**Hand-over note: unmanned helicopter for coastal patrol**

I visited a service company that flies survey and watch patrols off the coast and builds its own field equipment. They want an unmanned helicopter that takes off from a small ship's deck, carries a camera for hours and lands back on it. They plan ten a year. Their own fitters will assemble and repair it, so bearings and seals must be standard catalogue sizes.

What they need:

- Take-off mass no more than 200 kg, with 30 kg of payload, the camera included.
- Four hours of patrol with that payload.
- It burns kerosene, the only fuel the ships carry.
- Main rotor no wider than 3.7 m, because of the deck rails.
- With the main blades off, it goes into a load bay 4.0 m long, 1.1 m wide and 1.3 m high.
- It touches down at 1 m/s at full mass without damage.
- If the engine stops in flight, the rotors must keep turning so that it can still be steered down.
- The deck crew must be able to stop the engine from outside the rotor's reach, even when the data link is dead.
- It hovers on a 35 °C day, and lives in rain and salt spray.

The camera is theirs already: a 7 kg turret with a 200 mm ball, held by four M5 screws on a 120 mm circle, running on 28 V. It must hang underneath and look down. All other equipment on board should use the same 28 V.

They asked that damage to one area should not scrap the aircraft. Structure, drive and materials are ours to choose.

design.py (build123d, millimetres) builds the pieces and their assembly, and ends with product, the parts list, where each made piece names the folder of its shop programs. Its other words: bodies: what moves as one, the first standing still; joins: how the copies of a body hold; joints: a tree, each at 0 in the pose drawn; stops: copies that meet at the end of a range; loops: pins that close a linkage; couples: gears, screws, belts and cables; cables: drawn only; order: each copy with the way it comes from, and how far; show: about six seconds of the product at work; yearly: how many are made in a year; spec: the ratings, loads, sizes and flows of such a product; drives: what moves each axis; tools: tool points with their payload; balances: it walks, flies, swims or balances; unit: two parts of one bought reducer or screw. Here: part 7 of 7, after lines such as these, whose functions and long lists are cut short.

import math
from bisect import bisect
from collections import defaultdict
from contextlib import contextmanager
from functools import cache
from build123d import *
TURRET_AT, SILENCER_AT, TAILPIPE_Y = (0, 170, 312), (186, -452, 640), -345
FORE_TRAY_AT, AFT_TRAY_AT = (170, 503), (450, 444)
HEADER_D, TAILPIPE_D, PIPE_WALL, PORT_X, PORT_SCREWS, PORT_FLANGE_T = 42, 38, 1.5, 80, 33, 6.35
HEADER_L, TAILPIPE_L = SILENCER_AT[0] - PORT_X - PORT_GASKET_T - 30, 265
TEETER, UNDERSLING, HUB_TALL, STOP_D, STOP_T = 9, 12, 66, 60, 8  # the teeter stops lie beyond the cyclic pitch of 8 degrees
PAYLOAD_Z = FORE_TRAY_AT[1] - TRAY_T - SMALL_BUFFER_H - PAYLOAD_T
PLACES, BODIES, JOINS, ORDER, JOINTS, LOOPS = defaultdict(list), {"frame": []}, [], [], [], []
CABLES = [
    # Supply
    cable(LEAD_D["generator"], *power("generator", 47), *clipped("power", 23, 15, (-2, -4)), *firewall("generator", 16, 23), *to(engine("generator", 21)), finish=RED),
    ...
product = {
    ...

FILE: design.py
    "tools": [{"on": "Payload plate-1", "at": [0, FORE_TRAY_AT[0], PAYLOAD_Z], "payload_kg": 30}],
    "balances": True,
    # One 28 V bus on the power board, fed by the generator (50 A) and the battery (25.6 V, 12 Ah, 50 A fuse); all loads together take 43 A.
    #   Each comes in on a plug with three poles of 23 A a side. The key switch in the port side switches the battery on, and the socket under it charges it.
    # Starter, 100 A: a twin cable of its own from the battery's second outlet (150 A fuse) to the solenoid, which the engine's control unit closes.
    # Servo rail, 30 A (14.5 A, 22.5 A at the servos' peak): through the bus board, where each branch has a fuse of its own: three swash servos and the tail servo
    #   (3 A, peak 5 A, fuse 7.5 A), throttle (0.5 A), oil pump (2 A) and compass (1 A fuse). Each has its driver and sensors inside.
    #   The tail's cable parts at the socket in the rear frame; from there the tail servo and the compass each have a lead of their own.
    # CAN joins them, the flight computer and the engine's control unit, which starts and stops the engine and reports its speed and temperatures. Both terminators are on the bus board.
    # Flight computer: a 3 A feed for each of its two lanes. It reads both speed pickups, both fuel level senders and both satellite antennas,
    #   opens the refuelling valve (0.4 A) until the tanks are full, and has a serial line to the link.
    # Data link, 3 A (1.5 A), with a coaxial lead to the antenna under the belly. Turret, 5 A (3 A); its video and commands go by the link. Radiator fans: 15 A each (9 A).
    # Engine rail, 7.5 A, behind the relay: ignition and injection (3 A) and fuel pump (2 A). The stop switch and the stop receiver (1 A fuse) each open the relay; a reset of the computer does not.
    #   The receiver has a transmitter and a band of its own, so the engine is stopped from outside the disc even when link, computer and CAN are dead.
    "cables": CABLES,
    "order": ORDER,
    "show": [
        {"move": {"throttle": 60, "teeter": -TEETER}, "seconds": 0.5},
        {"move": {"rotor": 360, **{f"swash servo {k}": 20 for k in (1, 2, 3)}, "tail servo": 15}, "seconds": 2, "steady": True},
        {"move": {"rotor": 720, "swash servo 1": -22, "tail servo": -15, "tail teeter": 4, "turret pan": 90, "turret tilt": 60}, "seconds": 1.75, "steady": True},
        {"move": {"rotor": 1080, **{f"swash servo {k}": 0 for k in (1, 2, 3)}, "tail servo": 0, "tail teeter": 0, "turret pan": 0, "turret tilt": 0}, "seconds": 1.75, "steady": True},
    ],
    "spec": {"grams": 132000, "volts": 28,  # the empty mass is an estimate: 200 kg less fuel and payload, with the turret
             "flows": [{"of": "exhaust gas", "bar": 0.2, "in": [PORT_X + 10, *SILENCER_AT[1:]], "out": [SILENCER_AT[0], TAILPIPE_Y, SILENCER_AT[2] - TAILPIPE_L], "bore": 15}]},
}
